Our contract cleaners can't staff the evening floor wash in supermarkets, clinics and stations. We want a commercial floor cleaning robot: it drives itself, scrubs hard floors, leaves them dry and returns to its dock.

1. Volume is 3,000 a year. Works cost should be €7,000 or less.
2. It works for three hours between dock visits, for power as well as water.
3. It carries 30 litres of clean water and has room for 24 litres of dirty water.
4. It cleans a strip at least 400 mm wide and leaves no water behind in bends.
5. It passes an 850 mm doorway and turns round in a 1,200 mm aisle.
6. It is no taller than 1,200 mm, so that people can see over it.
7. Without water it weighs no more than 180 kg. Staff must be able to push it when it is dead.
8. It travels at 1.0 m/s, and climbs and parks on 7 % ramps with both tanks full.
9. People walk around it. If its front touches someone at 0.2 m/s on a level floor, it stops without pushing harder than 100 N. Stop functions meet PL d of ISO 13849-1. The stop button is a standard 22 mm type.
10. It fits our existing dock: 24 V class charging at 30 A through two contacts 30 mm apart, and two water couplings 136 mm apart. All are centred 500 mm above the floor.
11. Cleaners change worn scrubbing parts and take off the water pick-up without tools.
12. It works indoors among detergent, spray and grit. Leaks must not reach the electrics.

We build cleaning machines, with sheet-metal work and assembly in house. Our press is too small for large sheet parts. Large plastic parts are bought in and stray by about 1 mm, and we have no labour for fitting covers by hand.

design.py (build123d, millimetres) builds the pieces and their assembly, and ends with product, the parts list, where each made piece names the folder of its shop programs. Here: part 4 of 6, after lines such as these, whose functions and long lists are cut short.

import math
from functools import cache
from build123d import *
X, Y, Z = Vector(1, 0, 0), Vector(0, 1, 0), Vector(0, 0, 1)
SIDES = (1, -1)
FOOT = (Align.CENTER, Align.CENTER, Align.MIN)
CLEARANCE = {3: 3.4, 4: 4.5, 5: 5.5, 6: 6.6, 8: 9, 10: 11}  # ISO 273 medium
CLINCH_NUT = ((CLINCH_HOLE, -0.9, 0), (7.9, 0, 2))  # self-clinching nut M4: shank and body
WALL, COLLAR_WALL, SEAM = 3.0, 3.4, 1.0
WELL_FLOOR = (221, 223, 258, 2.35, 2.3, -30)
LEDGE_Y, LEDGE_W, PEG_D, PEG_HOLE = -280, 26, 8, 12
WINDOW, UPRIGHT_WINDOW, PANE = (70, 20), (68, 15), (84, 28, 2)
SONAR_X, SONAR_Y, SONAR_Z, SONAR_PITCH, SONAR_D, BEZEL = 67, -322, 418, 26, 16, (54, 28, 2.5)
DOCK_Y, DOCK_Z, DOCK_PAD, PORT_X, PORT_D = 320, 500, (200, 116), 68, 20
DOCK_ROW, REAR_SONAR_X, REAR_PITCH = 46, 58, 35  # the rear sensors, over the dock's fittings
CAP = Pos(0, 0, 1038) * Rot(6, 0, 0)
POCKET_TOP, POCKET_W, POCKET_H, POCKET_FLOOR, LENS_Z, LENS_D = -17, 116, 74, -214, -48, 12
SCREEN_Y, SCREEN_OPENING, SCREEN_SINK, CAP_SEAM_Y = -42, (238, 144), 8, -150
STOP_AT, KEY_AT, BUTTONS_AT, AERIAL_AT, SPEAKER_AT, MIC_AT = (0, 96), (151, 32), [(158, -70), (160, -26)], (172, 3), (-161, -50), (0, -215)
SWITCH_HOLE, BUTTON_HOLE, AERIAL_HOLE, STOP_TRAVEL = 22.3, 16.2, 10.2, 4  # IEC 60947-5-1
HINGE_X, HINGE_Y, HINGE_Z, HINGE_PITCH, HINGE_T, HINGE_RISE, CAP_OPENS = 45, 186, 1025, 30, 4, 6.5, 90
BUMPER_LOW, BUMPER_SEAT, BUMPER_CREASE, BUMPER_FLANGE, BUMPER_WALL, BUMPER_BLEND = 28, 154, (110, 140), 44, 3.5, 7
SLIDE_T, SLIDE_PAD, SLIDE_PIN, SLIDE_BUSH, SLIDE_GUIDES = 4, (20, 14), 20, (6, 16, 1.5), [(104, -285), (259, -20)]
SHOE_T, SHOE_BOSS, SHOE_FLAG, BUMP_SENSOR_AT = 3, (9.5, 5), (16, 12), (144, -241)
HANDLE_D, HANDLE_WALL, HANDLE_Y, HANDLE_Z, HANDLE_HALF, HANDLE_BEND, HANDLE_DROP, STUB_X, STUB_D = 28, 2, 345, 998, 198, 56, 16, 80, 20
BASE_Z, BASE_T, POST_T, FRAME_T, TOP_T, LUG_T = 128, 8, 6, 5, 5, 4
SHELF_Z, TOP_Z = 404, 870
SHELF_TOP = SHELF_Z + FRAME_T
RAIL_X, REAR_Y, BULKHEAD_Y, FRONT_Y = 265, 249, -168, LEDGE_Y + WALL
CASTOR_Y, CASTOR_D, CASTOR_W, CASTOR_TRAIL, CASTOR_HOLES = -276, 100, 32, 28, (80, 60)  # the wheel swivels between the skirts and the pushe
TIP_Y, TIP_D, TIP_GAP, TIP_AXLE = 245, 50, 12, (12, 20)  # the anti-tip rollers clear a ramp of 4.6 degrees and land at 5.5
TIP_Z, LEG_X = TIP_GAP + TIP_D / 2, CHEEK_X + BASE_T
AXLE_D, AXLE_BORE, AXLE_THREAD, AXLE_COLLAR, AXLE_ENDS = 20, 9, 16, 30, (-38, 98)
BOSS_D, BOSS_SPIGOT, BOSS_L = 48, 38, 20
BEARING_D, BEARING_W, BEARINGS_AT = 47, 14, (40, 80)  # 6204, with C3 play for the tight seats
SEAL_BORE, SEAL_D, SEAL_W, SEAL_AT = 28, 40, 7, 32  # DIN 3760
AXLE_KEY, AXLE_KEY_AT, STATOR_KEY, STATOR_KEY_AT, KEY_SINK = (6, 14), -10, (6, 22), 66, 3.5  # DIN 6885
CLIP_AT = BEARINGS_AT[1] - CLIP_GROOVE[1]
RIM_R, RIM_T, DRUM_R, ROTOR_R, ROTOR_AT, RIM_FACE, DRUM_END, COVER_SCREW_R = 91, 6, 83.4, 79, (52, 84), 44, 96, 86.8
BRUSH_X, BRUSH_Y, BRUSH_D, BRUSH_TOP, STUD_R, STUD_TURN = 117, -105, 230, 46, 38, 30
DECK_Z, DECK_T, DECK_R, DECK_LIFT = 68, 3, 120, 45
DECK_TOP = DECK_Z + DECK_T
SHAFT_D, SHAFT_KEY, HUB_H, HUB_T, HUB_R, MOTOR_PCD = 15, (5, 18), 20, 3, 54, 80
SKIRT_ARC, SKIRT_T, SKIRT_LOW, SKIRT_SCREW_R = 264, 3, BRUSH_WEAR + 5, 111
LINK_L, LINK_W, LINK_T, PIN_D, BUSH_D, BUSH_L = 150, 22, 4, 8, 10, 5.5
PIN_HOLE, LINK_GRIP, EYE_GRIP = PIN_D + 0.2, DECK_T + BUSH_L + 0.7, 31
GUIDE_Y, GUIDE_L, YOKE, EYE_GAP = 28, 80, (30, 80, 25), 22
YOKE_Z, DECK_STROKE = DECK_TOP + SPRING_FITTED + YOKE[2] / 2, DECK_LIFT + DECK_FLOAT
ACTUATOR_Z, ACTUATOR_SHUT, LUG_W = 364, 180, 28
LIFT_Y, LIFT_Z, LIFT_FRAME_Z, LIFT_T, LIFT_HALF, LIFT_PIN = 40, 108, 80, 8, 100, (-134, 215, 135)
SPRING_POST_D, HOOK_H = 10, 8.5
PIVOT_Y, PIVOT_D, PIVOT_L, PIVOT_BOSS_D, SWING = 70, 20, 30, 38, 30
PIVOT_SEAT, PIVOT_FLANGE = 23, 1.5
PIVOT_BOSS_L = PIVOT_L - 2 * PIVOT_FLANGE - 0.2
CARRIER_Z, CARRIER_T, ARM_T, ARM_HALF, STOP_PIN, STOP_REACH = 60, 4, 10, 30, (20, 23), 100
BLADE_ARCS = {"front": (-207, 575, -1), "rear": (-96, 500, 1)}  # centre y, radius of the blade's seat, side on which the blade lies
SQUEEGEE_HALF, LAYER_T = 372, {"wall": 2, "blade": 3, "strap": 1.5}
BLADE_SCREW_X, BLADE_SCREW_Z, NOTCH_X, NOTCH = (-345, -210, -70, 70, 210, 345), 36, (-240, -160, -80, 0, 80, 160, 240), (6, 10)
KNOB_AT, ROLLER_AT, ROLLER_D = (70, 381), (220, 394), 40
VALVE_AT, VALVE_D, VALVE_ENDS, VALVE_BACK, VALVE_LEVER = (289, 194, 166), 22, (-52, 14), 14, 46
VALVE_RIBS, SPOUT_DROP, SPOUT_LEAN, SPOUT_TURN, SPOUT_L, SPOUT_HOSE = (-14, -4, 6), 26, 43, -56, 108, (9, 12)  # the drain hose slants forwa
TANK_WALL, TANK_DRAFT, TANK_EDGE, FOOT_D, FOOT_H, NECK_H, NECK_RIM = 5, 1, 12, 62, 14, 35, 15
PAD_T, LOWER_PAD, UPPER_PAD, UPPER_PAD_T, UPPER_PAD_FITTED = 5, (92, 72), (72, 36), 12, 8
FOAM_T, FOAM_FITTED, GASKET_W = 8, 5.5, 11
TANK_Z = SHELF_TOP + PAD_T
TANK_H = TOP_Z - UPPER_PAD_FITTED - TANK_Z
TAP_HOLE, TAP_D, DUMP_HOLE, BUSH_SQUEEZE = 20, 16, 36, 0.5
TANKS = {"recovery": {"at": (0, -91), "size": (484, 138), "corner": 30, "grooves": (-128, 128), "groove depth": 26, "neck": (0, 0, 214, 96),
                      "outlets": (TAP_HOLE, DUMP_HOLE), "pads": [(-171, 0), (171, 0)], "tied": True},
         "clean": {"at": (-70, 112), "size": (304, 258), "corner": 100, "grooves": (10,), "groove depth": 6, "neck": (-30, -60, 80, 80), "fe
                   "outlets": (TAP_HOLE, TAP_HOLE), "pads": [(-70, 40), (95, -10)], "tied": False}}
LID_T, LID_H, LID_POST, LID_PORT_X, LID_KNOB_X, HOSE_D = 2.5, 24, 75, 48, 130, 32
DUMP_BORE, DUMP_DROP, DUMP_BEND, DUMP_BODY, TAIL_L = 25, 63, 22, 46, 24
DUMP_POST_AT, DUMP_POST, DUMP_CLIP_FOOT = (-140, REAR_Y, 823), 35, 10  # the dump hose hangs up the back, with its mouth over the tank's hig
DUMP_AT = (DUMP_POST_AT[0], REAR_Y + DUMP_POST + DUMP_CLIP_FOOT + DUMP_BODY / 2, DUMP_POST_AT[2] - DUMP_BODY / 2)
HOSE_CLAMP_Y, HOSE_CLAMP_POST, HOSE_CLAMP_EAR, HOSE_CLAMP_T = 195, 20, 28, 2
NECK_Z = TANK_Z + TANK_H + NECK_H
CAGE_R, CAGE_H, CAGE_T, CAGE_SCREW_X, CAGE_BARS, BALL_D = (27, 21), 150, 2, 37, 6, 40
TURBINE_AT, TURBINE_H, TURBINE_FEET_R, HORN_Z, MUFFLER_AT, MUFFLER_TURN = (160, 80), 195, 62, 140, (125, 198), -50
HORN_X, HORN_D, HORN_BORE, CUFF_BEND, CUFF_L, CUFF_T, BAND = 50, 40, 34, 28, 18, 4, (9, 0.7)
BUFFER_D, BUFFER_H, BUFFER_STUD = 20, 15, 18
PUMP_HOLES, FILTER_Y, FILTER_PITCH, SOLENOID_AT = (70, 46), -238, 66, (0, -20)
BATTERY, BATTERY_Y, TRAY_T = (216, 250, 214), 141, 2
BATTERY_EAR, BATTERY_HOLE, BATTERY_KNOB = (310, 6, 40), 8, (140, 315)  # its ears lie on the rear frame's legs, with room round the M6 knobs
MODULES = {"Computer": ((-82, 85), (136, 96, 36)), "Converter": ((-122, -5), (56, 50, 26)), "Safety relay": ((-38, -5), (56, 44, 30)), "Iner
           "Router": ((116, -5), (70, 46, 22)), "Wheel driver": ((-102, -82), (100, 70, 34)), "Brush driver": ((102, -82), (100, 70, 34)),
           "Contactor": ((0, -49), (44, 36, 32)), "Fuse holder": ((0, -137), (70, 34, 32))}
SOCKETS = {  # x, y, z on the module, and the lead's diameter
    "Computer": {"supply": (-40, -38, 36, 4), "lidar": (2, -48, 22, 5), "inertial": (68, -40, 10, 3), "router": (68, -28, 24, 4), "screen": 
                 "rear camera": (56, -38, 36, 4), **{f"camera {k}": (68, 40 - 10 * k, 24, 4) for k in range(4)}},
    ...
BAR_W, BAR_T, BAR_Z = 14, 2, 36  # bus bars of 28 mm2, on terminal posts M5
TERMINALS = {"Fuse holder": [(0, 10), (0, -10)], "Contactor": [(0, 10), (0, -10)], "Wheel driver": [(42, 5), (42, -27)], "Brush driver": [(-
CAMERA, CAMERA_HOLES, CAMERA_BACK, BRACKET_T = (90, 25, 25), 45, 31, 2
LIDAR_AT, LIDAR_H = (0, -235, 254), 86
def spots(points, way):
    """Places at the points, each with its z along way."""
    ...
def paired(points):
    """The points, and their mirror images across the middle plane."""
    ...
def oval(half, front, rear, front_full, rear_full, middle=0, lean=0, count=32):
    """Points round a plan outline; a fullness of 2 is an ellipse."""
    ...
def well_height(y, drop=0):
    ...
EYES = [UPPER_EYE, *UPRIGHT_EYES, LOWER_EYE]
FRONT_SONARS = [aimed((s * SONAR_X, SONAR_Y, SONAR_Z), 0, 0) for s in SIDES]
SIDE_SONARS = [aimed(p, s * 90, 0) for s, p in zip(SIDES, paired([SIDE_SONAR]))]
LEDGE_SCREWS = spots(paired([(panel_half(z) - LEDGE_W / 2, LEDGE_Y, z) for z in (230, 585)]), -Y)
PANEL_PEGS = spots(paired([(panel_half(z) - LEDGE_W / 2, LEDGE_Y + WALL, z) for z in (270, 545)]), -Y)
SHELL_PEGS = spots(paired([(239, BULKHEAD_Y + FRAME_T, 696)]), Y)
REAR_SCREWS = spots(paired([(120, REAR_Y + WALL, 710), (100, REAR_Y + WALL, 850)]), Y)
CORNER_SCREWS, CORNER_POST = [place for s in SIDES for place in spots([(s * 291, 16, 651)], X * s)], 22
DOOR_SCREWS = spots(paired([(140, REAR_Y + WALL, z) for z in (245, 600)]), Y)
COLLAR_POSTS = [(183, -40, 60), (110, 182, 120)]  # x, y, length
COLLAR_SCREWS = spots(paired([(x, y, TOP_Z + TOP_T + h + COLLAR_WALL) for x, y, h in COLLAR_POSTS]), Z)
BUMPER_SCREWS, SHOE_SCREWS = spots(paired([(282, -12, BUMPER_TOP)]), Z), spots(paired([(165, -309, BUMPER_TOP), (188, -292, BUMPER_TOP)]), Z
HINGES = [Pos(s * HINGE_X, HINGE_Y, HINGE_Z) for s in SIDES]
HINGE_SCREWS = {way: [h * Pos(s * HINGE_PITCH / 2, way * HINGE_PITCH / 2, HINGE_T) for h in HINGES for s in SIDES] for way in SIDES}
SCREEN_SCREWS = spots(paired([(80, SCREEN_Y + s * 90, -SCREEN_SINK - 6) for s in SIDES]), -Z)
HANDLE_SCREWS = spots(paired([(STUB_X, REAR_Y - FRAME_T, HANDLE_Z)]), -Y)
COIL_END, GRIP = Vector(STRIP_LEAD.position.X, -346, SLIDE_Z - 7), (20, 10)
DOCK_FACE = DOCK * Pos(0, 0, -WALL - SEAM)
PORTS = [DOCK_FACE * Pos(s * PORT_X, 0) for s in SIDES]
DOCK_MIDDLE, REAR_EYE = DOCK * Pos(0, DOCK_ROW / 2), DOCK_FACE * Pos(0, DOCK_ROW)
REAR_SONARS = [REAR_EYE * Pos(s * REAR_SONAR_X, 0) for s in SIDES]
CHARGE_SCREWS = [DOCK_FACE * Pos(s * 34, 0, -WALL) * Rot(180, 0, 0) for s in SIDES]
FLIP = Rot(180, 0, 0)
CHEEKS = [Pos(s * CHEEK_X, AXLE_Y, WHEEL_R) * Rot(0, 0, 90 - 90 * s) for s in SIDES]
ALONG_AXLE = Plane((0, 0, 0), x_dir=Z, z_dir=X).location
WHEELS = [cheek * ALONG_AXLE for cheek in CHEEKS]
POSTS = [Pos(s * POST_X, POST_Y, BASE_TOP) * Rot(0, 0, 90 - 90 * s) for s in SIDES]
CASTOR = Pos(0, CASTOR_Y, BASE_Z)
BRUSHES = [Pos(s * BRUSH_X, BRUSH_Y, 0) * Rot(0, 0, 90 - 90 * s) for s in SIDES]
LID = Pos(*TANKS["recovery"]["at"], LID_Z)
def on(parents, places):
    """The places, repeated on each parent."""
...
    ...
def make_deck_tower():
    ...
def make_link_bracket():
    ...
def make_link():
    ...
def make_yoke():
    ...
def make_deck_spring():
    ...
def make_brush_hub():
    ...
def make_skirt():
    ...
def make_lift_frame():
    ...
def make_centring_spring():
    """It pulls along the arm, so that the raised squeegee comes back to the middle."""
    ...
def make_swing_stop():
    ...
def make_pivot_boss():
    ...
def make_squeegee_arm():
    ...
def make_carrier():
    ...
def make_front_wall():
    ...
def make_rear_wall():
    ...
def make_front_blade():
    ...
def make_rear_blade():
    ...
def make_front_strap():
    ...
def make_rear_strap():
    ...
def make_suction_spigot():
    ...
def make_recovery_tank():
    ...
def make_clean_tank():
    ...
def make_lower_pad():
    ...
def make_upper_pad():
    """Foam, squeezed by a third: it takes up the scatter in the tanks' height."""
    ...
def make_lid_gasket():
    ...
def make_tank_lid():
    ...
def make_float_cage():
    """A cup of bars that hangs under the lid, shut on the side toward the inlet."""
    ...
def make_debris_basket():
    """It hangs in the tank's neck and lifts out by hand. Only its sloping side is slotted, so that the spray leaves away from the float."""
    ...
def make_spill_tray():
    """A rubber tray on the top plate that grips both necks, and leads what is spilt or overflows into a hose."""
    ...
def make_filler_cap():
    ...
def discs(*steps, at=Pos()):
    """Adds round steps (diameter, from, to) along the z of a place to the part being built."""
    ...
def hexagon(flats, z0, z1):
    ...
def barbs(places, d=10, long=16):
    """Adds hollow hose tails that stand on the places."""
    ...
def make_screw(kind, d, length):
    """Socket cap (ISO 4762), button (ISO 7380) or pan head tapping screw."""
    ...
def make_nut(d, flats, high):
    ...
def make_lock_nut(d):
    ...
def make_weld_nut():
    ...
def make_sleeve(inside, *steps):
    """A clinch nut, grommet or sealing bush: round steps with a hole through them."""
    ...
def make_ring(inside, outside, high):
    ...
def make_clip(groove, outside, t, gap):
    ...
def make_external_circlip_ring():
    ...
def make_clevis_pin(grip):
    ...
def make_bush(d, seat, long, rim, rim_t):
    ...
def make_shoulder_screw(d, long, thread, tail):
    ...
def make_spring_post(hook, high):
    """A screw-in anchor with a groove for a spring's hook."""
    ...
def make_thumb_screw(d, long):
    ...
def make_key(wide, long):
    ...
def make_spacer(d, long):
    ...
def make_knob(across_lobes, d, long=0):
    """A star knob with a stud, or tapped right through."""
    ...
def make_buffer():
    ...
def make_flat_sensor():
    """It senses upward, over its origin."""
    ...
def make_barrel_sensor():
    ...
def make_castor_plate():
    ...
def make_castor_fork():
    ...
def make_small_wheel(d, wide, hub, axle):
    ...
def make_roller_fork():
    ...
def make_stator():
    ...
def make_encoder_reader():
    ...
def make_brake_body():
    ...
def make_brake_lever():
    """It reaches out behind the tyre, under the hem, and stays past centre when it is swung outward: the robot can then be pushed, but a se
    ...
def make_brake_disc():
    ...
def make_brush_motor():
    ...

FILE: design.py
def make_brush_shaft():
    with BuildPart() as shaft:
        discs((SHAFT_D, BRUSH_TOP + 0.5, BRUSH_TOP + HUB_H), (20, BRUSH_TOP + HUB_H, DECK_TOP + 28), (58, DECK_TOP + 27.9, DECK_TOP + 39.9))
        with BuildSketch(Plane.YZ.offset(SHAFT_D / 2 - 3)):
            with Locations((0, BRUSH_TOP + HUB_H / 2 - 0.5)):
                Rectangle(SHAFT_KEY[0], SHAFT_KEY[1] + 1)
        extrude(amount=4, mode=Mode.SUBTRACT)
        bore([Pos(0, 0, BRUSH_TOP + 18)], 6, 18)
    return shaft.part


def make_brush():
    r, top = BRUSH_D / 2, BRUSH_TOP
    with BuildPart() as brush:
        add(turned([(24, 32), (r, 32), (r, top - 3), (r - 4, top), (78, top), (74, top - 6), (62, top - 6), (58, top), (24, top)]))
        add([p * Solid.make_cone(7, 4.5, 32) for radius, count in ((r - 5.2, 36), (r - 27, 30), (r - 66, 16)) for p in circle_of(radius, count)])  # the outer tufts flare until the two brushes all but meet
        bore(circle_of(68, 8, top), 8, 15)  # the water runs through to the floor
        for stud in circle_of(STUD_R, 3, top):
            discs((8, 0, HUB_T + 0.2), (13, HUB_T + 0.2, HUB_T + 3.5), at=stud)
    return brush.part


def make_nozzle():
    with BuildPart() as nozzle:
        add(hexagon(14, 0, 8))
        discs((10, -8, 0))
        barbs([Pos(0, 0, 8)])
        Hole(2.5)
    return nozzle.part


def make_actuator():
    end = ACTUATOR_SHUT - 17
    with BuildPart() as case:
        with BuildSketch(Plane((19, 0, 16))):
            SlotCenterToCenter(38, 44)
        extrude(amount=28)
        add(block(-10, 10, -10.5, 10.5, 0, 16))
        discs((20, -10.5, 10.5), at=Rot(90, 0, 0))
        discs((33, 44, end), (36, end - 14, end))
        discs((34, 44, 94), at=Pos(38, 0))
        bore([Pos(0, 0, end)], 20.2, end - 44)
        bore([Rot(90, 0, 0)], PIN_D + 0.05, 12, 12)
    return case.part


def make_actuator_rod():
    with BuildPart() as rod:
        discs((20, 44 - ACTUATOR_SHUT, 10))
        chamfer(rod.edges().group_by(Axis.Z)[-1], 2)
        bore([Rot(90, 0, 0)], PIN_D + 0.05, 12, 12)
    return rod.part


def make_turbine():
    with BuildPart() as turbine:
        discs((145, 110, 172))
        fillet(turbine.edges().filter_by(GeomType.CIRCLE), 10)
        discs((142, 0, 8), (84, 8, 110), (HOSE_D, 172, TURBINE_H))
        horn, long = Pos(HORN_X, 0, HORN_Z) * Rot(-90, 0, 0), EXHAUST.position.Y - TURBINE_AT[1]
        discs((HORN_D, 0, long), at=horn)
        bore([Pos(0, 0, TURBINE_H)], HOSE_D - 4, 50)
        bore([Pos(0, 0, 160)], 125, 40)
        bore([horn], HORN_BORE, 0, long)
        add([foot * Solid.make_cylinder(7, BUFFER_STUD) for foot in TURBINE_FEET])
        bore(TURBINE_FEET, 6, 0, BUFFER_STUD)
    return turbine.part


def make_muffler():
    inlet, long = Pos(0, 0, HORN_Z + BUFFER_H) * ALONG_AXLE, EXHAUST.position.X - MUFFLER_AT[0]
    with BuildPart() as muffler:
        with BuildSketch():
            SlotCenterToCenter(94, 14, rotation=MUFFLER_TURN)
        extrude(amount=4)
        discs((74, 0, 190))
        discs((HORN_D, 20, long), at=inlet)
        bore([Pos(0, 0, 180)], 42, 180)
        bore([inlet], HORN_BORE, 0, long)
        bore(MUFFLER_HOLES, CLEARANCE[4], 4)
    return muffler.part


def make_exhaust_elbow():
    """It lets the turbine sway on its buffers."""
    with BuildPart() as elbow:
        with BuildSketch(Plane(CUFFS[0])):
            Circle(HORN_D / 2 + CUFF_T)
            Circle(HORN_D / 2, mode=Mode.SUBTRACT)
        revolve(axis=Axis.Z, revolution_arc=90)
        for cuff in CUFFS:
            discs((HORN_D + 2 * CUFF_T, 0, CUFF_L), at=cuff)
        bore(CUFFS, HORN_D - 1, 0, CUFF_L)  # stretched over horn and inlet
    return elbow.part


def make_hose_clip():
    (wide, t), r = BAND, HORN_D / 2 + CUFF_T - 0.3
    with BuildPart() as clip:
        Cylinder(r + t, wide)
        discs((wide - 1, -10, 10), at=Pos(r + wide / 2 - 0.5, 0) * Rot(90, 0, 0))
        Hole(r)
    return clip.part


def make_pump():
    lying = Pos(0, 0, 27) * ALONG_AXLE
    with BuildPart() as pump:
        with BuildSketch():
            RectangleRounded(PUMP_HOLES[0] + 12, PUMP_HOLES[1] + 10, 5)
        extrude(amount=4)
        add([block(-30, 30, -12, 12, 4, 16), block(-6, 28, -19, 19, 4, 50)])
        discs((36, -62, -6), at=lying)
        barbs(PUMP_PORTS)
        bore(PUMP_FEET, CLEARANCE[4], 4)
    return pump.part


def make_filter(d, long, ports):
    """A head with a screw bowl. The cock in the head shuts inlet and outlet together."""
    with BuildPart() as housing:
        with BuildSketch():
            RectangleRounded(56, 56, 6)
        extrude(amount=-28)
        discs((d, -long, -28))
        fillet(housing.edges().group_by(Axis.Z)[0], 14)
        barbs(ports)
        bore(FILTER_HOLES, 5, 14)
        bore([COCK], 10.04, 14)
        bore([COCK * Pos(0, 0, -3)], 13.1, 3)
    return housing.part


def make_cock():
    with BuildPart() as cock:
        discs((10, -13.9, 0.2), (13, -5.95, -3.05), (16, 0.2, 3))
        with BuildSketch(Plane.XY.offset(3)):
            SlotOverall(26, 5)
        extrude(amount=11)
    return cock.part


def make_solenoid_valve():
    with BuildPart() as valve:
        with BuildSketch():
            SlotCenterToCenter(60, 12, rotation=-30)
        extrude(amount=4)
        add(block(-17, 17, -14, 14, 27, 48))
        discs((26, 0, 27))
        barbs(SOLENOID_PORTS)
        bore(SOLENOID_HOLES, CLEARANCE[4], 4)
    return valve.part


def barbed_plug(d=TAP_D):
    """The flange and spigot of a fitting that squeezes its bush by a fifth; the barb catches behind the bush."""
    r, end = d / 2, TANK_WALL + 3
    return turned([(0, -5), (r + 4, -5), (r + 4, -2), (r, -2), (r, TANK_WALL), (r + 1, TANK_WALL), (r - 0.5, end), (0, end)])


def make_tank_tap(ways):
    with BuildPart() as tap:
        add(barbed_plug())
        discs((18, -22, -5))
        barbs(TAP_PORTS[:ways])
        bore([Pos()], 10, 18, 10)
    return tap.part


def wide_tail(place, inside):
    """Adds a barbed tail for the suction or dump hose."""
    discs((HOSE_D, 0, TAIL_L), (HOSE_D + 1, TAIL_L - 8, TAIL_L - 4), at=place)
    bore([place], inside, 0, TAIL_L)


def make_dump_elbow():
    knee = DUMP_BEND - DUMP_DROP
    with BuildPart() as elbow:
        add(barbed_plug(HOSE_D))
        discs((HOSE_D + 2, knee, -5))
        Hole(DUMP_BORE / 2)
        with BuildSketch(Plane.XY.offset(knee)):
            Circle(HOSE_D / 2 + 1)
            Circle(DUMP_BORE / 2, mode=Mode.SUBTRACT)
        revolve(axis=Axis((DUMP_BEND, 0, knee), -Y), revolution_arc=90)
        wide_tail(Pos(DUMP_BEND, 0, -DUMP_DROP) * ALONG_AXLE, DUMP_BORE)
    return elbow.part


def make_dump_valve():
    with BuildPart() as valve:
        discs((DUMP_BODY, 0, DUMP_BODY), (HOSE_D, DUMP_BODY, DUMP_BODY + TAIL_L))
        discs((22, 15, 26), at=DUMP_STEM)
        Hole(DUMP_BORE / 2)
        wide_tail(FLIP, DUMP_BORE)
        with Locations((0, 0, DUMP_BODY / 2)):
            Sphere(19.6, mode=Mode.SUBTRACT)
        bore([DUMP_STEM], 10.04, 0, 26)
    return valve.part


def make_dump_lever():
    """Ball, stem and handle, drawn shut."""
    with BuildPart() as lever:
        Sphere(19.5)
        discs((10, 15, 27))
        with BuildSketch(Plane.XY.offset(26.1)):
            add(outline([(9, -9), (9, 9), (-42, 5), (-42, -5)], 4))
        extrude(amount=7)
        bore([ALONG_AXLE], DUMP_BORE, 21, 21)
    return lever.part


def make_pipe_clip():
    """The dump valve snaps out of it by hand."""
    middle = Pos(0, 0, DUMP_CLIP_FOOT + DUMP_BODY / 2) * Rot(90, 0, 0)
    with BuildPart() as clip:
        discs((DUMP_BODY + 6, -9, 9), at=middle)
        add(block(-9, 9, -9, 9, 0, DUMP_CLIP_FOOT + 2))
        bore([middle], DUMP_BODY, 10, 10)
        add(middle * block(-20, 20, 0, DUMP_BODY, -10, 10), mode=Mode.SUBTRACT)
        bore([Pos(0, 0, 4)], CLEARANCE[6], 4)
        bore([Pos(0, 0, 4)], 12, 0, DUMP_CLIP_FOOT)
    return clip.part


def make_hose_clamp():
    """It takes the pull of the hand off the tank's elbow."""
    with BuildPart() as clamp:
        discs((HOSE_D + 4 + 2 * HOSE_CLAMP_T, -7.5, 7.5), at=CLAMP_RING)
        add(block(-8, HOSE_CLAMP_EAR, -7.5, 7.5, HOSE_CLAMP_POST, HOSE_CLAMP_POST + HOSE_CLAMP_T))
        bore([CLAMP_RING], HOSE_D + 3.9, 8, 8)
        Hole(CLEARANCE[6] / 2)
    return clamp.part


def make_mist_filter():
    cage_r = lambda z: CAGE_R[0] + (CAGE_R[0] - CAGE_R[1]) * z / CAGE_H + CAGE_T - 0.5  # stretched over the cage
    with BuildPart() as sleeve:
        add(turned([(cage_r(z) + t, z) for z, t in ((-12, 0), (-12, 3), (-CAGE_H, 3), (-CAGE_H, 0))]))
    return sleeve.part


def make_hose_elbow():
    with BuildPart() as elbow:
        with BuildSketch(Plane.XY.offset(22)):
            Circle(HOSE_D / 2 + 2)
            Circle(HOSE_D / 2 - 2, mode=Mode.SUBTRACT)
        revolve(axis=Axis((20, 0, 22), Y), revolution_arc=90)
        wide_tail(Pos(20, 0, 42) * ALONG_AXLE, HOSE_D - 5)
        discs((HOSE_D + 6, 0, 22))
        add(tapers([Pos()], HOSE_D - 2, 22, -1, 0.6), mode=Mode.SUBTRACT)  # stretched over its spigot
    return elbow.part


def make_float_ball():
    with BuildPart() as ball:
        Sphere(BALL_D / 2)
    return ball.part


def make_level_probe():
    with BuildPart() as probe:
        add(FLIP * barbed_plug())
        discs((19, 5, 14), (7, 30 - TANK_H, 0))
    return probe.part

def make_drain_valve():
    """A ribbed body with its inlet on top, its stem toward the wheel and a slanting outlet."""
    with BuildPart() as valve:
        discs((VALVE_D, *VALVE_ENDS), *[(VALVE_D + 4, z, z + 6) for z in VALVE_RIBS])
        add(block(-6, 6, 0, VALVE_BACK, -VALVE_ENDS[1], VALVE_ENDS[1]))
        discs((15, -24, 0), at=VALVE_OUTLET)
        discs((17, 0, 14), at=VALVE_STEM)
        barbs([VALVE_PORT])
        discs((SPOUT_HOSE[0] + 0.5, 0, 18), at=VALVE_OUTLET)
        bore([VALVE_STEM], 10.04, 7, 14)
        bore([VALVE_STEM * Pos(0, 0, 11)], 13.1, 3)
        bore([VALVE_PORT], 6.5, VALVE_ENDS[1] + SPOUT_DROP + 3)
        bore([VALVE_OUTLET], 6.4, 24, 18)
        bore(VALVE_HOLES, 5, BASE_T + 8)
    return valve.part


def make_valve_lever():
    """Shut, it stands up in the flank's cut-out."""
    with BuildPart() as lever:
        with BuildSketch(Plane.XZ):
            add(outline([(-14.5, -7), (-14.5, VALVE_LEVER), (-26, VALVE_LEVER), (-26, 6), (-19, 2), (-19, -7)], 2))
        extrude(amount=7, both=True)
        discs((10, -6.9, 15), (13, 8.05, 10.95), at=VALVE_STEM)
        bore(spots([(0, 6, 0)], Y), 6.5, 12)
    return lever.part


def make_drain_spout():
    """A rubber hose that slants from the drain valve down toward the floor, ahead of the squeegee's end."""
    with BuildPart() as spout:
        Cylinder(SPOUT_HOSE[1] / 2, SPOUT_L, align=FOOT)
        Hole(SPOUT_HOSE[0] / 2)
    return spout.part


def make_battery():
    (wide, long, high), knobs = BATTERY, on([BATTERY_PLACE.inverse()], BATTERY_KNOBS)
    with BuildPart() as battery:
        Box(*BATTERY, align=FOOT)
        fillet(battery.edges().filter_by(Axis.Z), 6)
        add(block(-24, 24, long / 2 - 30, long / 2, high, high + 12))  # plug
        with Locations((0, knobs[0].position.Y, knobs[0].position.Z)):
            Box(*BATTERY_EAR, align=(Align.CENTER, Align.MAX, Align.CENTER))
        bore(knobs, BATTERY_HOLE, BATTERY_EAR[1])
        add([block(-45, 45, long / 2 - 24, long / 2, high - 48, high - 22), block(-45, 45, long / 2 - 24, long / 2 - 4, high - 22, high - 8)], mode=Mode.SUBTRACT)  # recessed grip, over the cells
    return battery.part


def make_module(name):
    """A cased unit with two fixing ears and its sockets; the larger ones are finned."""
    wide, long, high = size = MODULES[name][1]
    with BuildPart() as unit:
        Box(wide, long, high, align=FOOT)
        fillet(unit.edges().filter_by(Axis.Z), 3)
        with BuildSketch():
            RectangleRounded(wide + 22, long - 6, 3)
        extrude(amount=3)
        if long >= 50:
            with BuildSketch(Plane.XY.offset(high)):
                with GridLocations(8, 0, wide // 8 - 1, 1):
                    Rectangle(4, long)
            extrude(amount=-5, mode=Mode.SUBTRACT)
        bore(module_holes(size), CLEARANCE[4], 3)
        for post in TERMINALS.get(name, ()):
            discs((12, high - 5, BAR_Z), at=Pos(post))
            bore([Pos(*post, BAR_Z)], 5, 10)
        for which, (x, y, z, d) in SOCKETS[name].items():  # each socket is keyed by a cut corner
            r = d / 2 + 0.5
            if z == high and long >= 50:
                discs((d + 7, high - 5, high), at=Pos(x, y))
            add(socket_place(name, which) * Solid.extrude(outline([(-r, -r), (r, -r), (r, r / 2), (r / 2, r), (-r, r)]), Z * -4), mode=Mode.SUBTRACT)
    return unit.part


def make_lidar():
    with BuildPart() as lidar:
        discs((54, -LIDAR_H, -54))
        fillet(lidar.edges().group_by(Axis.Z)[0], 10)
        with BuildSketch():
            RectangleRounded(60, 60, 8)
        extrude(amount=-54)
        bore(LIDAR_HOLES, 4, 12)
    return lidar.part


def make_depth_camera():
    with BuildPart() as camera:
        with BuildSketch(Plane.XY.offset(-CAMERA_BACK)):
            SlotOverall(*CAMERA[:2])
        extrude(amount=CAMERA[2])
        bore([Pos(x, 0, CAMERA[2] - CAMERA_BACK) for x in (-25, -5, 12, 25)], 9, 1)
        bore(CAMERA_SCREWS, 3, 7)
    return camera.part


def make_colour_camera():
    with BuildPart() as camera:
        add(block(-16, 16, -16, 16, -16, -2))
        discs((LENS_D, -2, 1))
    return camera.part


def make_rear_camera():
    """Its face leans down, so that it sees the dock and the floor right behind the squeegee."""
    face = Pos(0, 0, 17) * Rot(REAR_PITCH, 0, 0)
    with BuildPart() as camera:
        discs((38, 0, 32))
        split(bisect_by=Plane(face), keep=Keep.BOTTOM)
        discs((PORT_D, -12, 0))
        bore([face], 18, 1)
    return camera.part


def make_transducer():
    with BuildPart() as transducer:
        discs((SONAR_D, -6, BEZEL[2] + 0.5), (SONAR_D + 3, -13, -6))
        fillet(transducer.edges().group_by(Axis.Z)[-1], 1)
    return transducer.part


def make_screen():
    with BuildPart() as screen:
        with BuildSketch(Plane((0, SCREEN_Y, -SCREEN_SINK))):
            RectangleRounded(SCREEN_OPENING[0] + 18, SCREEN_OPENING[1] + 18, 8)
        extrude(amount=-20)
        with BuildSketch(Plane((0, SCREEN_Y, -SCREEN_SINK - 6))):
            with GridLocations(160, 0, 2, 1):
                RectangleRounded(16, 192, 4)
        extrude(amount=2)
        bore(SCREEN_SCREWS, 3.2, 2)
    return screen.part


@cache
def make_panel_unit(d, collar, high, deep):
    """A switch, aerial or coupling with a threaded neck, seated on a panel at z = 0."""
    with BuildPart() as unit:
        discs((collar, 0, high))
        fillet(unit.edges().group_by(Axis.Z)[-1], min(high, collar) / 3)
        discs((d, -12, 0), (d - 2, -deep, -12))
    return unit.part


def make_stop_body():
    body = make_panel_unit(22, 29, 4, 34)
    with BuildPart() as stop:
        add(body)
        bore([Pos(0, 0, 4)], 16.2, 16)
        bore([Pos(0, 0, -5)], 18.2, 3 + STOP_TRAVEL)
    return stop.part


def make_stop_head():
    with BuildPart() as head:
        add(turned([(0, -8), (9, -8), (9, -5), (8, -5), (8, 4 + STOP_TRAVEL), (13.5, 4 + STOP_TRAVEL), (13.5, 12), (20, 16), (20, 19), (15, 21), (0, 21.5)]))
    return head.part


def make_key_switch():
    body = make_panel_unit(22, 28, 7, 40)
    with BuildPart() as switch:
        add(body)
        with BuildSketch(Plane.XZ):
            add(outline(both_sides([(4, 4), (4, 12), (10, 15), (10, 28)]), 2))
        extrude(amount=2.5, both=True)
    return switch.part


def make_port():
    body = make_panel_unit(PORT_D, 32, 12, 14)
    with BuildPart() as port:
        add(body)
        discs((10, -28, -14))
        Hole(3.5)
    return port.part


def make_charge_block():
    with BuildPart() as contacts:
        with BuildSketch():
            RectangleRounded(88, 44, 6)
        extrude(amount=10)
        add([block(s * 15 - 11, s * 15 + 11, -15, 15, 10, 12) for s in SIDES])
        discs((PORT_D, -17, 0))
        bore(grid_of(68, 0), 4, 0, 8)
    return contacts.part


def make_speaker():
    with BuildPart() as speaker:
        add(turned([(0, -4), (17, 0), (20, 0), (20, -3), (11, -9), (11, -17), (0, -17)]))
    return speaker.part


def make_light_strip(side):
    half, front, rear, *rest = WELL_FLOOR
    band = lambda inset: [Vector(side * -x, y, well_height(y)) for x, y in (oval(half - inset, front - inset, rear - inset, *rest, count=64)[k] for k in range(-3, 4))]
    outer, inner = band(1), band(6)
    with BuildPart() as strip:
        extrude(Face(Wire([Edge.make_spline(outer), Edge.make_spline(inner), *(Edge.make_line(outer[k], inner[k]) for k in (0, -1))])), 24, Z)
    return strip.part


def make_hinge_leaf(way):
    pin = Pos(0, 0, HINGE_RISE) * ALONG_AXLE
    with BuildPart() as leaf:
        add(block(-25, 25, *sorted((way * 7, way * 24)), 0, HINGE_T))
        for x0, x1 in ([(-25, -10.1), (10.1, 25)] if way > 0 else [(-10, 10)]):
            add(block(x0, x1, *sorted((way * 2, way * 8)), 1, HINGE_T))
            discs((12, x0, x1), at=pin)
        if way > 0:
            discs((6, -12, 12), at=pin)
            add(block(-8.5, 8.5, 7, 19, 0, HINGE_T), mode=Mode.SUBTRACT)
        else:
            add(block(-8, 8, 1, HINGE_RISE, HINGE_RISE + 1.5, HINGE_RISE + 12))  # heel that lands on the seat at a right angle
            bore([pin], 6.04, 12, 12)
        bore([Pos(s * HINGE_PITCH / 2, way * HINGE_PITCH / 2, HINGE_T) for s in SIDES], 5.3, HINGE_T)
    return leaf.part


def make_tube_plug():
    with BuildPart() as plug:
        discs((HANDLE_D, -6, 0))
        fillet(plug.edges().group_by(Axis.Z)[0], 5)
        discs((HANDLE_D - 2 * HANDLE_WALL + 0.8, 0, 12))
    return plug.part


def make_insert():
    with BuildPart() as insert:
        discs((6, -8, 0))
        Hole(2.5)
    return insert.part


# ---------------------------------------------------------------- assembly

PLACES = {}


def lay(name, piece, places=(Pos(),)):
    """The copies of a piece; their places are kept for the lists in product."""
    PLACES[name] = list(places)
    return [place * piece for place in places]


if __name__ == "__main__":
    assembly = Compound(children=[
        *lay("Front shell", make_front_shell()),  # Front shell
        *lay("Front panel", make_front_panel()),  # Front panel
        *lay("Rear shell", make_rear_shell()),  # Rear shell
        *lay("Collar", make_collar()),  # Collar
        *lay("Right flank", make_right_flank()),  # Right flank
        *lay("Left flank", make_left_flank()),  # Left flank
        *lay("Rear door", make_rear_door()),  # Rear door
        *lay("Bumper", make_bumper()),  # Bumper
        *lay("Switch strip", make_switch_strip()),  # Switch strip
        *lay("Cord grip", make_cord_grip(), [Pos(COIL_END)]),  # Cord grip
        *lay("Window pane", make_pane(), on(EYES, Pos(0, 0, -WALL - PANE[2]))),  # Window pane
        *lay("Front bezel", make_bezel(), FRONT_SONARS),  # Front bezel
        *lay("Side bezel", make_bezel(), SIDE_SONARS),  # Side bezel
        *lay("Rear bezel", make_bezel(), REAR_SONARS),  # Rear bezel
        *lay("Front transducer", make_transducer(), on(FRONT_SONARS, grid_of(SONAR_PITCH, 0))),  # Front transducer
        *lay("Side transducer", make_transducer(), on(SIDE_SONARS, grid_of(SONAR_PITCH, 0))),  # Side transducer
        *lay("Rear transducer", make_transducer(), on(REAR_SONARS, grid_of(SONAR_PITCH, 0))),  # Rear transducer
        *lay("Panel magnet", Cylinder(5, 3, align=FOOT), PANEL_PEGS),  # Panel magnet
        *lay("Ledge screw", make_screw("button", 5, 10), LEDGE_SCREWS),  # Ledge screw
        *lay("Peg grommet", make_sleeve(PEG_D, (14, -FRAME_T - 1.5, -FRAME_T), (PEG_HOLE, -FRAME_T, 0), (16, 0, 1.5)), SHELL_PEGS),  # Peg grommet
        *lay("Short flank screw", make_screw("button", 5, 20), flank_screws(20)),  # Short flank screw
        *lay("Middle flank screw", make_screw("button", 5, 30), flank_screws(30)),  # Middle flank screw
        *lay("Long flank screw", make_screw("button", 5, 35), flank_screws(35)),  # Long flank screw
        *lay("Rear shell screw", make_screw("button", 5, 10), REAR_SCREWS),  # Rear shell screw
        *lay("Corner post", make_spacer(5, CORNER_POST), [p * Pos(0, 0, RAIL_X - abs(p.position.X)) for p in CORNER_SCREWS]),  # Corner post
        *lay("Corner screw", make_screw("button", 5, 12), CORNER_SCREWS),  # Corner screw
        *lay("Door screw", make_screw("button", 5, 10), DOOR_SCREWS),  # Door screw
        *lay("Collar screw", make_screw("button", 5, 10), COLLAR_SCREWS),  # Collar screw
        *lay("Bumper screw", make_thumb_screw(4, 8), BUMPER_SCREWS),  # Bumper screw
        *lay("Bumper shoe", make_bumper_shoe(), [Pos(0, 0, BUMPER_SEAT - SHOE_BOSS[1] - SHOE_T / 2) * Rot(0, 90 - 90 * s, 0) for s in SIDES]),  # Bumper shoe
        *lay("Shoe screw", make_screw("button", 4, 12), SHOE_SCREWS),  # Shoe screw
        *lay("Bumper slide", make_bumper_slide()),  # Bumper slide
        *lay("Slide pad", make_ring(PIN_HOLE, *SLIDE_PAD), SLIDE_PADS),  # Slide pad
        *lay("Slide bush", make_bush(PIN_D, BUSH_D, *SLIDE_BUSH), on(SLIDE_PADS, Pos(0, 0, SLIDE_PIN - SLIDE_BUSH[2]))),  # Slide bush
        *lay("Slide pin", make_shoulder_screw(PIN_D, SLIDE_PIN, 6, 11), SLIDE_PADS),  # Slide pin
        *lay("Return spring", make_return_spring(), RETURN_SPRINGS),  # Return spring
        *lay("Return post", make_spring_post(SLIDE_PAD[1] + SLIDE_T / 2, 22), RETURN_POSTS),  # Return post
        *lay("Bumper sensor", make_flat_sensor(), [BUMP_SENSOR]),  # Bumper sensor
        *lay("Sensor screw", make_screw("button", 4, 10), on([BUMP_SENSOR], BUMP_SENSOR_HOLES)),  # Sensor screw
        *lay("Short spacer", make_spacer(5, COLLAR_POSTS[0][2]), spots(paired([(*COLLAR_POSTS[0][:2], TOP_Z + TOP_T)]), Z)),  # Short spacer
        *lay("Long spacer", make_spacer(5, COLLAR_POSTS[1][2]), spots(paired([(*COLLAR_POSTS[1][:2], TOP_Z + TOP_T)]), Z)),  # Long spacer
        *lay("Handle", make_handle(), [HANDLE]),  # Handle
        *lay("Handle stub", make_handle_stub(), spots(paired([(STUB_X, REAR_Y, HANDLE_Z)]), Y)),  # Handle stub
        *lay("Handle plug", make_tube_plug(), on([HANDLE], grid_of(2 * HANDLE_HALF, 0, -HANDLE_BEND - HANDLE_DROP))),  # Handle plug
        *lay("Charge block", make_charge_block(), [DOCK_FACE]),  # Charge block
        *lay("Charge block screw", make_screw("cap", 4, 10), CHARGE_SCREWS),  # Charge block screw
        *lay("Dock port", make_port(), PORTS),  # Dock port
        *lay("Dock port nut", make_nut(PORT_D, 26, 5), on(PORTS, UNDER_PANEL)),  # Dock port nut
        *lay("Rear camera", make_rear_camera(), [REAR_EYE]),  # Rear camera
        *lay("Rear camera nut", make_nut(PORT_D, 26, 5), [REAR_EYE * UNDER_PANEL]),  # Rear camera nut
        *lay("Handle screw", make_screw("cap", 8, 16), HANDLE_SCREWS),  # Handle screw
        *lay("Right light", make_light_strip(1)),  # Right light
        *lay("Left light", make_light_strip(-1)),  # Left light
        *lay("Cap", make_cap(), [CAP]),  # Cap
        *lay("Cap skirt", make_cap_skirt()),  # Cap skirt
        *lay("Camera pocket", make_camera_pocket(), [CAP]),  # Camera pocket
        *lay("Colour camera", make_colour_camera(), on([CAP], spots([(0, POCKET_FLOOR, LENS_Z)], -Y))),  # Colour camera
        *lay("Touchscreen", make_screen(), [CAP]),  # Touchscreen
        *lay("Screen screw", make_screw("tapping", 2.9, 9.5), on([CAP], SCREEN_SCREWS)),  # Screen screw
        *lay("Stop button body", make_stop_body(), [STOP]),  # Stop button body
        *lay("Stop button head", make_stop_head(), [STOP]),  # Stop button head
        *lay("Stop button plate", make_ring(22.3, 66, 1), [CAP * Pos(STOP_AT)]),  # Stop button plate
        *lay("Key switch", make_key_switch(), [CAP * Pos(KEY_AT)]),  # Key switch
        *lay("Switch nut", make_nut(22, 27, 5), on([CAP * Pos(STOP_AT), CAP * Pos(KEY_AT)], UNDER_PANEL)),  # Switch nut
        *lay("Push button", make_panel_unit(16, 20, 3, 28), [CAP * Pos(p) for p in BUTTONS_AT]),  # Push button
        *lay("Button nut", make_nut(16, 19, 5), [CAP * Pos(p) * UNDER_PANEL for p in BUTTONS_AT]),  # Button nut
        *lay("Aerial", make_panel_unit(10, 15, 17, 14), [CAP * Pos(AERIAL_AT)]),  # Aerial
        *lay("Aerial nut", make_nut(10, 13, 5), [CAP * Pos(AERIAL_AT) * UNDER_PANEL]),  # Aerial nut
        *lay("Speaker", make_speaker(), [CAP * Pos(*SPEAKER_AT, -WALL)]),  # Speaker
        *lay("Hinge fixed leaf", make_hinge_leaf(1), HINGES),  # Hinge fixed leaf
        *lay("Hinge moving leaf", make_hinge_leaf(-1), HINGES),  # Hinge moving leaf
        *lay("Hinge insert", make_insert(), on(HINGE_SCREWS[1], Pos(0, 0, -HINGE_T))),  # Hinge insert
        *lay("Hinge screw", make_screw("button", 5, 10), HINGE_SCREWS[1]),  # Hinge screw
        *lay("Hinge bolt", make_screw("button", 5, 14), HINGE_SCREWS[-1]),  # Hinge bolt
        *lay("Hinge nut", make_lock_nut(5), on(HINGE_SCREWS[-1], Pos(0, 0, -HINGE_T) * UNDER_PANEL)),  # Hinge nut
        *lay("Base plate", make_base_plate()),  # Base plate
        *lay("Cheek", make_cheek(), CHEEKS),  # Cheek
        *lay("Axle boss", make_axle_boss(), WHEELS),  # Axle boss
        *lay("Hinge lug", make_hinge_lug(), on(LIFT_HINGES, Pos(0, 0, -1.4 - DECK_T / 2))),  # Hinge lug
        *lay("Valve bracket", make_valve_bracket(), [Pos(VALVE_AT)]),  # Valve bracket
        *lay("Bumper hoop", make_bumper_hoop(), HOOPS),  # Bumper hoop
        *lay("Hoop strut", make_hoop_strut(), STRUTS),  # Hoop strut
        *lay("Tip leg", make_tip_leg(), grid_of(2 * LEG_X - BASE_T, 0)),  # Tip leg
        *lay("Tip roller", make_small_wheel(TIP_D, 18, TIP_AXLE[1], TIP_AXLE[0]), on(TIP_AXLES, Pos(0, 0, TIP_AXLE[1] / 2))),  # Tip roller
        *lay("Tip axle", make_shoulder_screw(*TIP_AXLE, 10, 16), TIP_AXLES),  # Tip axle
        *lay("Tip nut", make_nut(10, 16, 5), on(TIP_AXLES, Pos(0, 0, -BASE_T) * FLIP)),  # Tip nut
        *lay("Battery tray", make_battery_tray()),  # Battery tray
        *lay("Post", make_post(), POSTS),  # Post
        *lay("Post foot screw", make_screw("cap", 6, 12), on(POSTS, POST_FEET)),  # Post foot screw
        *lay("Post head screw", make_screw("button", 6, 12), on(POSTS, POST_HEADS)),  # Post head screw
        *lay("Frame bolt", make_screw("button", 8, 14), on(CHEEKS, CHEEK_HOLES)),  # Frame bolt
        *lay("Shelf", make_shelf()),  # Shelf
        *lay("Bulkhead", make_bulkhead()),  # Bulkhead
        *lay("Front frame", make_front_frame()),  # Front frame
        *lay("Rear frame", make_rear_frame()),  # Rear frame
        *lay("Dock bracket", make_dock_bracket()),  # Dock bracket
        *lay("Side rail", make_side_rail(), grid_of(2 * RAIL_X - FRAME_T, 0)),  # Side rail
        *lay("Actuator lug", make_actuator_lug(), lugs([a.position for a in ACTUATORS], Z)),  # Actuator lug
        *lay("Top plate", make_top_plate()),  # Top plate
        *lay("Top front screw", make_screw("cap", 5, 12), TOP_FRONT_SCREWS),  # Top front screw
        *lay("Top rear screw", make_screw("button", 5, 10), TOP_REAR_SCREWS),  # Top rear screw
        *lay("Castor plate", make_castor_plate(), [CASTOR]),  # Castor plate
        *lay("Castor fork", make_castor_fork(), [CASTOR]),  # Castor fork
        *lay("Castor wheel", make_small_wheel(CASTOR_D, CASTOR_W, 44, 10), [Pos(0, CASTOR_Y + CASTOR_TRAIL, CASTOR_D / 2) * ALONG_AXLE]),  # Castor wheel
        *lay("Castor bolt", make_screw("button", 8, 12), CASTOR_BOLTS),  # Castor bolt
        *lay("Axle", make_axle(), WHEELS),  # Axle
        *lay("Wheel drum", make_wheel_drum(), WHEELS),  # Wheel drum
        *lay("Wheel cover", make_wheel_cover(), WHEELS),  # Wheel cover
        *lay("Tyre", make_tyre(), WHEELS),  # Tyre
        *lay("Stator", make_stator(), WHEELS),  # Stator
        *lay("Magnet ring", make_ring(2 * ROTOR_R - 14, 2 * ROTOR_R, ROTOR_AT[1] - ROTOR_AT[0]), on(WHEELS, Pos(0, 0, ROTOR_AT[0]))),  # Magnet ring
        *lay("Bearing inner ring", make_ring(AXLE_D, 28.6, BEARING_W), on(WHEELS, [Pos(0, 0, z) for z in BEARINGS_AT])),  # Bearing inner ring
        *lay("Bearing outer ring", make_ring(28.7, BEARING_D, BEARING_W), on(WHEELS, [Pos(0, 0, z) for z in BEARINGS_AT])),  # Bearing outer ring
        *lay("Lip seal", make_ring(SEAL_BORE, SEAL_D, SEAL_W), on(WHEELS, Pos(0, 0, SEAL_AT))),  # Lip seal
        *lay("Encoder ring", make_ring(58.06, 66, 7), on(WHEELS, Pos(0, 0, RIM_FACE + 3))),  # Encoder ring
        *lay("Encoder reader", make_encoder_reader(), WHEELS),  # Encoder reader
        *lay("Reader screw", make_screw("cap", 3, 12), on(WHEELS, READER_HOLES)),  # Reader screw
        *lay("Brake body", make_brake_body(), WHEELS),  # Brake body
        *lay("Brake lever", make_brake_lever(), RELEASES),  # Brake lever
        *lay("Release sensor", make_barrel_sensor(), RELEASE_SENSORS),  # Release sensor
        *lay("Sensor nut", make_nut(8, 13, 4), on(RELEASE_SENSORS, Pos(0, 0, -BASE_T) * FLIP)),  # Sensor nut
        *lay("Brake disc", make_brake_disc(), WHEELS),  # Brake disc
        *lay("Brake screw", make_screw("cap", 5, 16), on(WHEELS, BRAKE_HOLES)),  # Brake screw
        *lay("Axle key", make_key(*AXLE_KEY), on(WHEELS, Pos(AXLE_D / 2 - KEY_SINK, 0, AXLE_KEY_AT))),  # Axle key
        *lay("Stator key", make_key(*STATOR_KEY), on(WHEELS, Pos(AXLE_D / 2 - KEY_SINK, 0, STATOR_KEY_AT))),  # Stator key
        *lay("Axle circlip", make_external_circlip_ring(), on(WHEELS, Pos(0, 0, CLIP_AT + 0.05))),  # Axle circlip
        *lay("Axle washer", make_ring(17, 30, 3), on(WHEELS, Pos(0, 0, -BOSS_L - 3))),  # Axle washer
        *lay("Axle nut", make_nut(AXLE_THREAD, 24, 14.8), on(WHEELS, Pos(0, 0, -BOSS_L - 3) * FLIP)),  # Axle nut
        *lay("Wheel cover screw", make_screw("cap", 4, 10), on(WHEELS, COVER_HOLES)),  # Wheel cover screw
        *lay("Deck plate", make_deck_plate()),  # Deck plate
        *lay("Deck tower", make_deck_tower()),  # Deck tower
        *lay("Link bracket", make_link_bracket()),  # Link bracket
        *lay("Link", make_link(), LINKS),  # Link

        *lay("Link bush", make_bush(PIN_D, BUSH_D, BUSH_L, 15, 1), on(LINKS, [FLIP, Pos(LINK_L, 0) * FLIP]) + on(LIFT_HINGES, FLIP)),  # Link bush
        *lay("Link pin", make_clevis_pin(LINK_GRIP), LINK_PINS),  # Link pin
        *lay("Eye pin", make_clevis_pin(EYE_GRIP), EYE_PINS),  # Eye pin
        *lay("Link clip", make_clip(6, 12, 0.7, 5.2), on(LINK_PINS, Pos(0, 0, -LINK_GRIP - 0.72))),  # Link clip
        *lay("Eye clip", make_clip(6, 12, 0.7, 5.2), on(EYE_PINS, Pos(0, 0, -EYE_GRIP - 0.72))),  # Eye clip
        *lay("Yoke", make_yoke(), [Pos(0, BRUSH_Y, YOKE_Z)]),  # Yoke
        *lay("Deck spring", make_deck_spring(), GUIDES),  # Deck spring
        *lay("Guide rod", make_shoulder_screw(PIN_D, GUIDE_L, 6, 11), GUIDES),  # Guide rod
        *lay("Guide nut", make_lock_nut(6), on(GUIDES, Pos(0, 0, -DECK_T) * FLIP)),  # Guide nut
        *lay("Actuator", make_actuator(), ACTUATORS),  # Actuator
        *lay("Actuator rod", make_actuator_rod(), ROD_EYES),  # Actuator rod
        *lay("Brush motor", make_brush_motor(), BRUSHES),  # Brush motor
        *lay("Brush shaft", make_brush_shaft(), BRUSHES),  # Brush shaft
        *lay("Brush motor screw", make_screw("cap", 6, 12), on(BRUSHES, MOTOR_HOLES)),  # Brush motor screw
        *lay("Shaft key", Box(SHAFT_KEY[0], *SHAFT_KEY), on(BRUSHES, Pos(SHAFT_D / 2 - 0.5, 0, BRUSH_TOP + HUB_H / 2))),  # Shaft key
        *lay("Brush hub", make_brush_hub(), on(BRUSHES, Pos(0, 0, BRUSH_TOP))),  # Brush hub
        *lay("Hub washer", make_ring(6.4, 24, 2), on(BRUSHES, Pos(0, 0, BRUSH_TOP - 2))),  # Hub washer
        *lay("Hub screw", make_screw("cap", 6, 12), on(BRUSHES, Pos(0, 0, BRUSH_TOP - 2) * FLIP)),  # Hub screw
        *lay("Disc brush", make_brush(), [place * Rot(0, 0, s * STUD_TURN) for s, place in zip(SIDES, BRUSHES)]),  # Disc brush
        *lay("Skirt", make_skirt(), BRUSHES),  # Skirt
        *lay("Skirt screw", make_screw("button", 5, 14), on(BRUSHES, SKIRT_HOLES)),  # Skirt screw
        *lay("Skirt nut", make_lock_nut(5), on(on(BRUSHES, SKIRT_HOLES), Pos(0, 0, -SKIRT_T - DECK_T) * FLIP)),  # Skirt nut
        *lay("Nozzle", make_nozzle(), NOZZLES),  # Nozzle
        *lay("Nozzle nut", make_nut(10, 13, 5), on(NOZZLES, Pos(0, 0, -DECK_T) * FLIP)),  # Nozzle nut
        *lay("Lift frame", make_lift_frame()),  # Lift frame
        *lay("Lift ear", make_lift_ear(), on(LIFT_HINGES, Pos(0, 0, LUG_T / 2) * Rot(0, 0, 180))),  # Lift ear
        *lay("Pivot boss", make_pivot_boss(), [PIVOT_BOSS]),  # Pivot boss
        *lay("Float lug", make_float_lug(), lugs([Vector(LIFT_PIN)], -Z)),  # Float lug
        *lay("Pivot bush", make_bush(PIVOT_D, PIVOT_SEAT, 11.5, 30, PIVOT_FLANGE), on([PIVOT_BOSS], [FLIP, Pos(0, 0, PIVOT_BOSS_L)])),  # Pivot bush
        *lay("Pivot bolt", make_shoulder_screw(PIVOT_D, PIVOT_L, 16, 22), [PIVOT]),  # Pivot bolt
        *lay("Pivot nut", make_nut(16, 24, 8), [PIVOT * Pos(0, 0, -ARM_T) * FLIP]),  # Pivot nut
        *lay("Swing stop", make_swing_stop(), on(SWING_STOPS, FLIP)),  # Swing stop
        *lay("Squeegee arm", make_squeegee_arm()),  # Squeegee arm
        *lay("Centring spring", make_centring_spring(), [CENTRING]),  # Centring spring
        *lay("Spring post", make_spring_post(HOOK_H, 18), [SPRING_POST]),  # Spring post
        *lay("Carrier", make_carrier()),  # Carrier
        *lay("Front wall", make_front_wall()),  # Front wall
        *lay("Rear wall", make_rear_wall()),  # Rear wall
        *lay("Front strap", make_front_strap()),  # Front strap
        *lay("Rear strap", make_rear_strap()),  # Rear strap
        *lay("Front blade", make_front_blade()),  # Front blade
        *lay("Rear blade", make_rear_blade()),  # Rear blade
        *lay("Suction spigot", make_suction_spigot(), [SPIGOT]),  # Suction spigot
        *lay("Front blade screw", make_screw("button", 4, 8), BLADE_SCREWS["front"]),  # Front blade screw
        *lay("Rear blade screw", make_screw("button", 4, 8), BLADE_SCREWS["rear"]),  # Rear blade screw
        *lay("Blade nut", make_sleeve(4, *CLINCH_NUT), [on_blade(which, x, BLADE_SCREW_Z, -LAYER_T["wall"]) * FLIP for which in BLADE_ARCS for x in BLADE_SCREW_X]),  # Blade nut
        *lay("Carrier nut", make_weld_nut(), spots(paired([(*KNOB_AT, CARRIER_Z)]), -Z)),  # Carrier nut
        *lay("Squeegee knob", make_knob(40, 8, 20), SQUEEGEE_KNOBS),  # Squeegee knob
        *lay("Support fork", make_roller_fork(), ROLLERS),  # Support fork
        *lay("Support wheel", make_small_wheel(ROLLER_D, 16, 18, 6), on(ROLLERS, Pos(0, 0, ROLLER_D / 2 - CARRIER_Z) * ALONG_AXLE)),  # Support wheel
        *lay("Support screw", make_screw("button", 5, 10), on(ROLLERS, ROLLER_HOLES)),  # Support screw
        *lay("Recovery tank", make_recovery_tank(), [Pos(*TANKS["recovery"]["at"], TANK_Z)]),  # Recovery tank
        *lay("Clean tank", make_clean_tank(), [Pos(*TANKS["clean"]["at"], TANK_Z)]),  # Clean tank
        *lay("Lower pad", make_lower_pad(), on_tanks("feet", SHELF_TOP)),  # Lower pad
        *lay("Upper pad", make_upper_pad(), on_tanks("pads", TOP_Z - UPPER_PAD_T)),  # Upper pad
        *lay("Tank lid", make_tank_lid(), [LID]),  # Tank lid
        *lay("Lid gasket", make_lid_gasket(), [LID * Pos(0, 0, -FOAM_T)]),  # Lid gasket
        *lay("Float cage", make_float_cage(), CAGES[:1]),  # Float cage
        *lay("Debris basket", make_debris_basket(), [LID * Pos(0, 0, -FOAM_FITTED)]),  # Debris basket
        *lay("Mist filter", make_mist_filter(), CAGES[:1]),  # Mist filter
        *lay("Spill tray", make_spill_tray(), [Pos(0, 0, TOP_Z + TOP_T)]),  # Spill tray
        *lay("Float ball", make_float_ball(), [CAGES[0] * Pos(0, 0, CAGE_T + BALL_D / 2 - CAGE_H - 0.1)]),  # Float ball
        *lay("Cage screw", make_screw("tapping", 2.9, 9.5), on(CAGES[:1], CAGE_HOLES)),  # Cage screw
        *lay("Lid post", Cylinder(2.5, LID_POST, align=(Align.CENTER, Align.CENTER, Align.MAX)), on([Pos(*TANKS["recovery"]["at"], TOP_Z + LID_POST)], grid_of(2 * LID_KNOB_X, 0))),  # Lid post
        *lay("Lid knob", make_knob(25, 5), on([LID], LID_KNOBS)),  # Lid knob
        *lay("Hose elbow", make_hose_elbow(), ELBOWS),  # Hose elbow
        *lay("Filler cap", make_filler_cap(), [Pos(*TANKS["clean"]["at"], NECK_Z) * Pos(TANKS["clean"]["neck"][:2])]),  # Filler cap
        *lay("Tank bush", make_sleeve(TAP_D - 2 * BUSH_SQUEEZE, (26, -2, 0), (TAP_HOLE, 0, TANK_WALL)), TAPS + on(PROBES, FLIP)),  # Tank bush
        *lay("Tank tee", make_tank_tap(2), TAPS[1:]),  # Tank tee
        *lay("Tank elbow", make_tank_tap(1), TAPS[:1]),  # Tank elbow
        *lay("Dump bush", make_sleeve(HOSE_D - 2 * BUSH_SQUEEZE, (DUMP_HOLE + 6, -2, 0), (DUMP_HOLE, 0, TANK_WALL)), [DUMP_TAP]),  # Dump bush
        *lay("Dump elbow", make_dump_elbow(), [DUMP_TAP]),  # Dump elbow
        *lay("Dump valve", make_dump_valve(), [Pos(DUMP_AT)]),  # Dump valve
        *lay("Dump valve lever", make_dump_lever(), [Pos(DUMP_AT) * DUMP_STEM]),  # Dump valve lever
        *lay("Dump clip", make_pipe_clip(), [DUMP_CLIP]),  # Dump clip
        *lay("Dump clip post", make_spacer(6, DUMP_POST), [DUMP_CLIP * Pos(0, 0, -DUMP_POST)]),  # Dump clip post
        *lay("Hose clamp", make_hose_clamp(), [CLAMP_POST]),  # Hose clamp
        *lay("Hose clamp post", make_spacer(6, HOSE_CLAMP_POST), [CLAMP_POST]),  # Hose clamp post
        *lay("Clip screw", make_screw("button", 6, 12), [CLAMP_POST * Pos(0, 0, HOSE_CLAMP_POST + HOSE_CLAMP_T), DUMP_CLIP * Pos(0, 0, 4)]),  # Clip screw
        *lay("Level probe", make_level_probe(), PROBES),  # Level probe
        *lay("Suction motor", make_turbine(), [TURBINE]),  # Suction motor
        *lay("Suction mount", make_buffer(), on([TURBINE], TURBINE_FEET)),  # Suction mount
        *lay("Mount nut", make_lock_nut(6), on([Pos(*TURBINE_AT, SHELF_Z)], on(TURBINE_FEET, FLIP))),  # Mount nut
        *lay("Muffler", make_muffler(), [MUFFLER]),  # Muffler
        *lay("Muffler screw", make_screw("cap", 4, 8), on([MUFFLER], MUFFLER_HOLES)),  # Muffler screw
        *lay("Exhaust elbow", make_exhaust_elbow(), [EXHAUST]),  # Exhaust elbow
        *lay("Exhaust clip", make_hose_clip(), on(on([EXHAUST], CUFFS), Pos(0, 0, CUFF_L / 2))),  # Exhaust clip
        *lay("Pump", make_pump(), PUMPS),  # Pump
        *lay("Pump screw", make_screw("cap", 4, 8), on(PUMPS, PUMP_FEET)),  # Pump screw
        *lay("Strainer", make_filter(44, 90, FILTER_PORTS), FILTERS[:1]),  # Strainer
        *lay("Strainer cock", make_cock(), [FILTERS[0] * COCK]),  # Strainer cock
        *lay("Coarse filter", make_filter(44, 90, COARSE_PORTS), FILTERS[1:2]),  # Coarse filter
        *lay("Coarse filter cock", make_cock(), [FILTERS[1] * COCK]),  # Coarse filter cock
        *lay("Filter", make_filter(52, 115, FILTER_PORTS), FILTERS[2:]),  # Filter
        *lay("Filter cock", make_cock(), [FILTERS[2] * COCK]),  # Filter cock
        *lay("Filter screw", make_screw("cap", 5, 12), on(FILTERS, FILTER_HOLES)),  # Filter screw
        *lay("Solenoid valve", make_solenoid_valve(), [SOLENOID]),  # Solenoid valve
        *lay("Solenoid screw", make_screw("cap", 4, 10), on([SOLENOID], SOLENOID_HOLES)),  # Solenoid screw
        *lay("Drain valve", make_drain_valve(), [Pos(VALVE_AT)]),  # Drain valve
        *lay("Drain valve lever", make_valve_lever(), [Pos(VALVE_AT)]),  # Drain valve lever
        *lay("Valve screw", make_screw("button", 5, 14), on([Pos(VALVE_AT)], VALVE_HOLES)),  # Valve screw
        *lay("Drain spout", make_drain_spout(), [Pos(VALVE_AT) * VALVE_OUTLET]),  # Drain spout
        *lay("Battery", make_battery(), [BATTERY_PLACE]),  # Battery
        *lay("Battery knob", make_knob(32, 6, 12), BATTERY_KNOBS),  # Battery knob
        *lay("Battery hood", make_battery_hood(), [HOOD_PLACE]),  # Battery hood
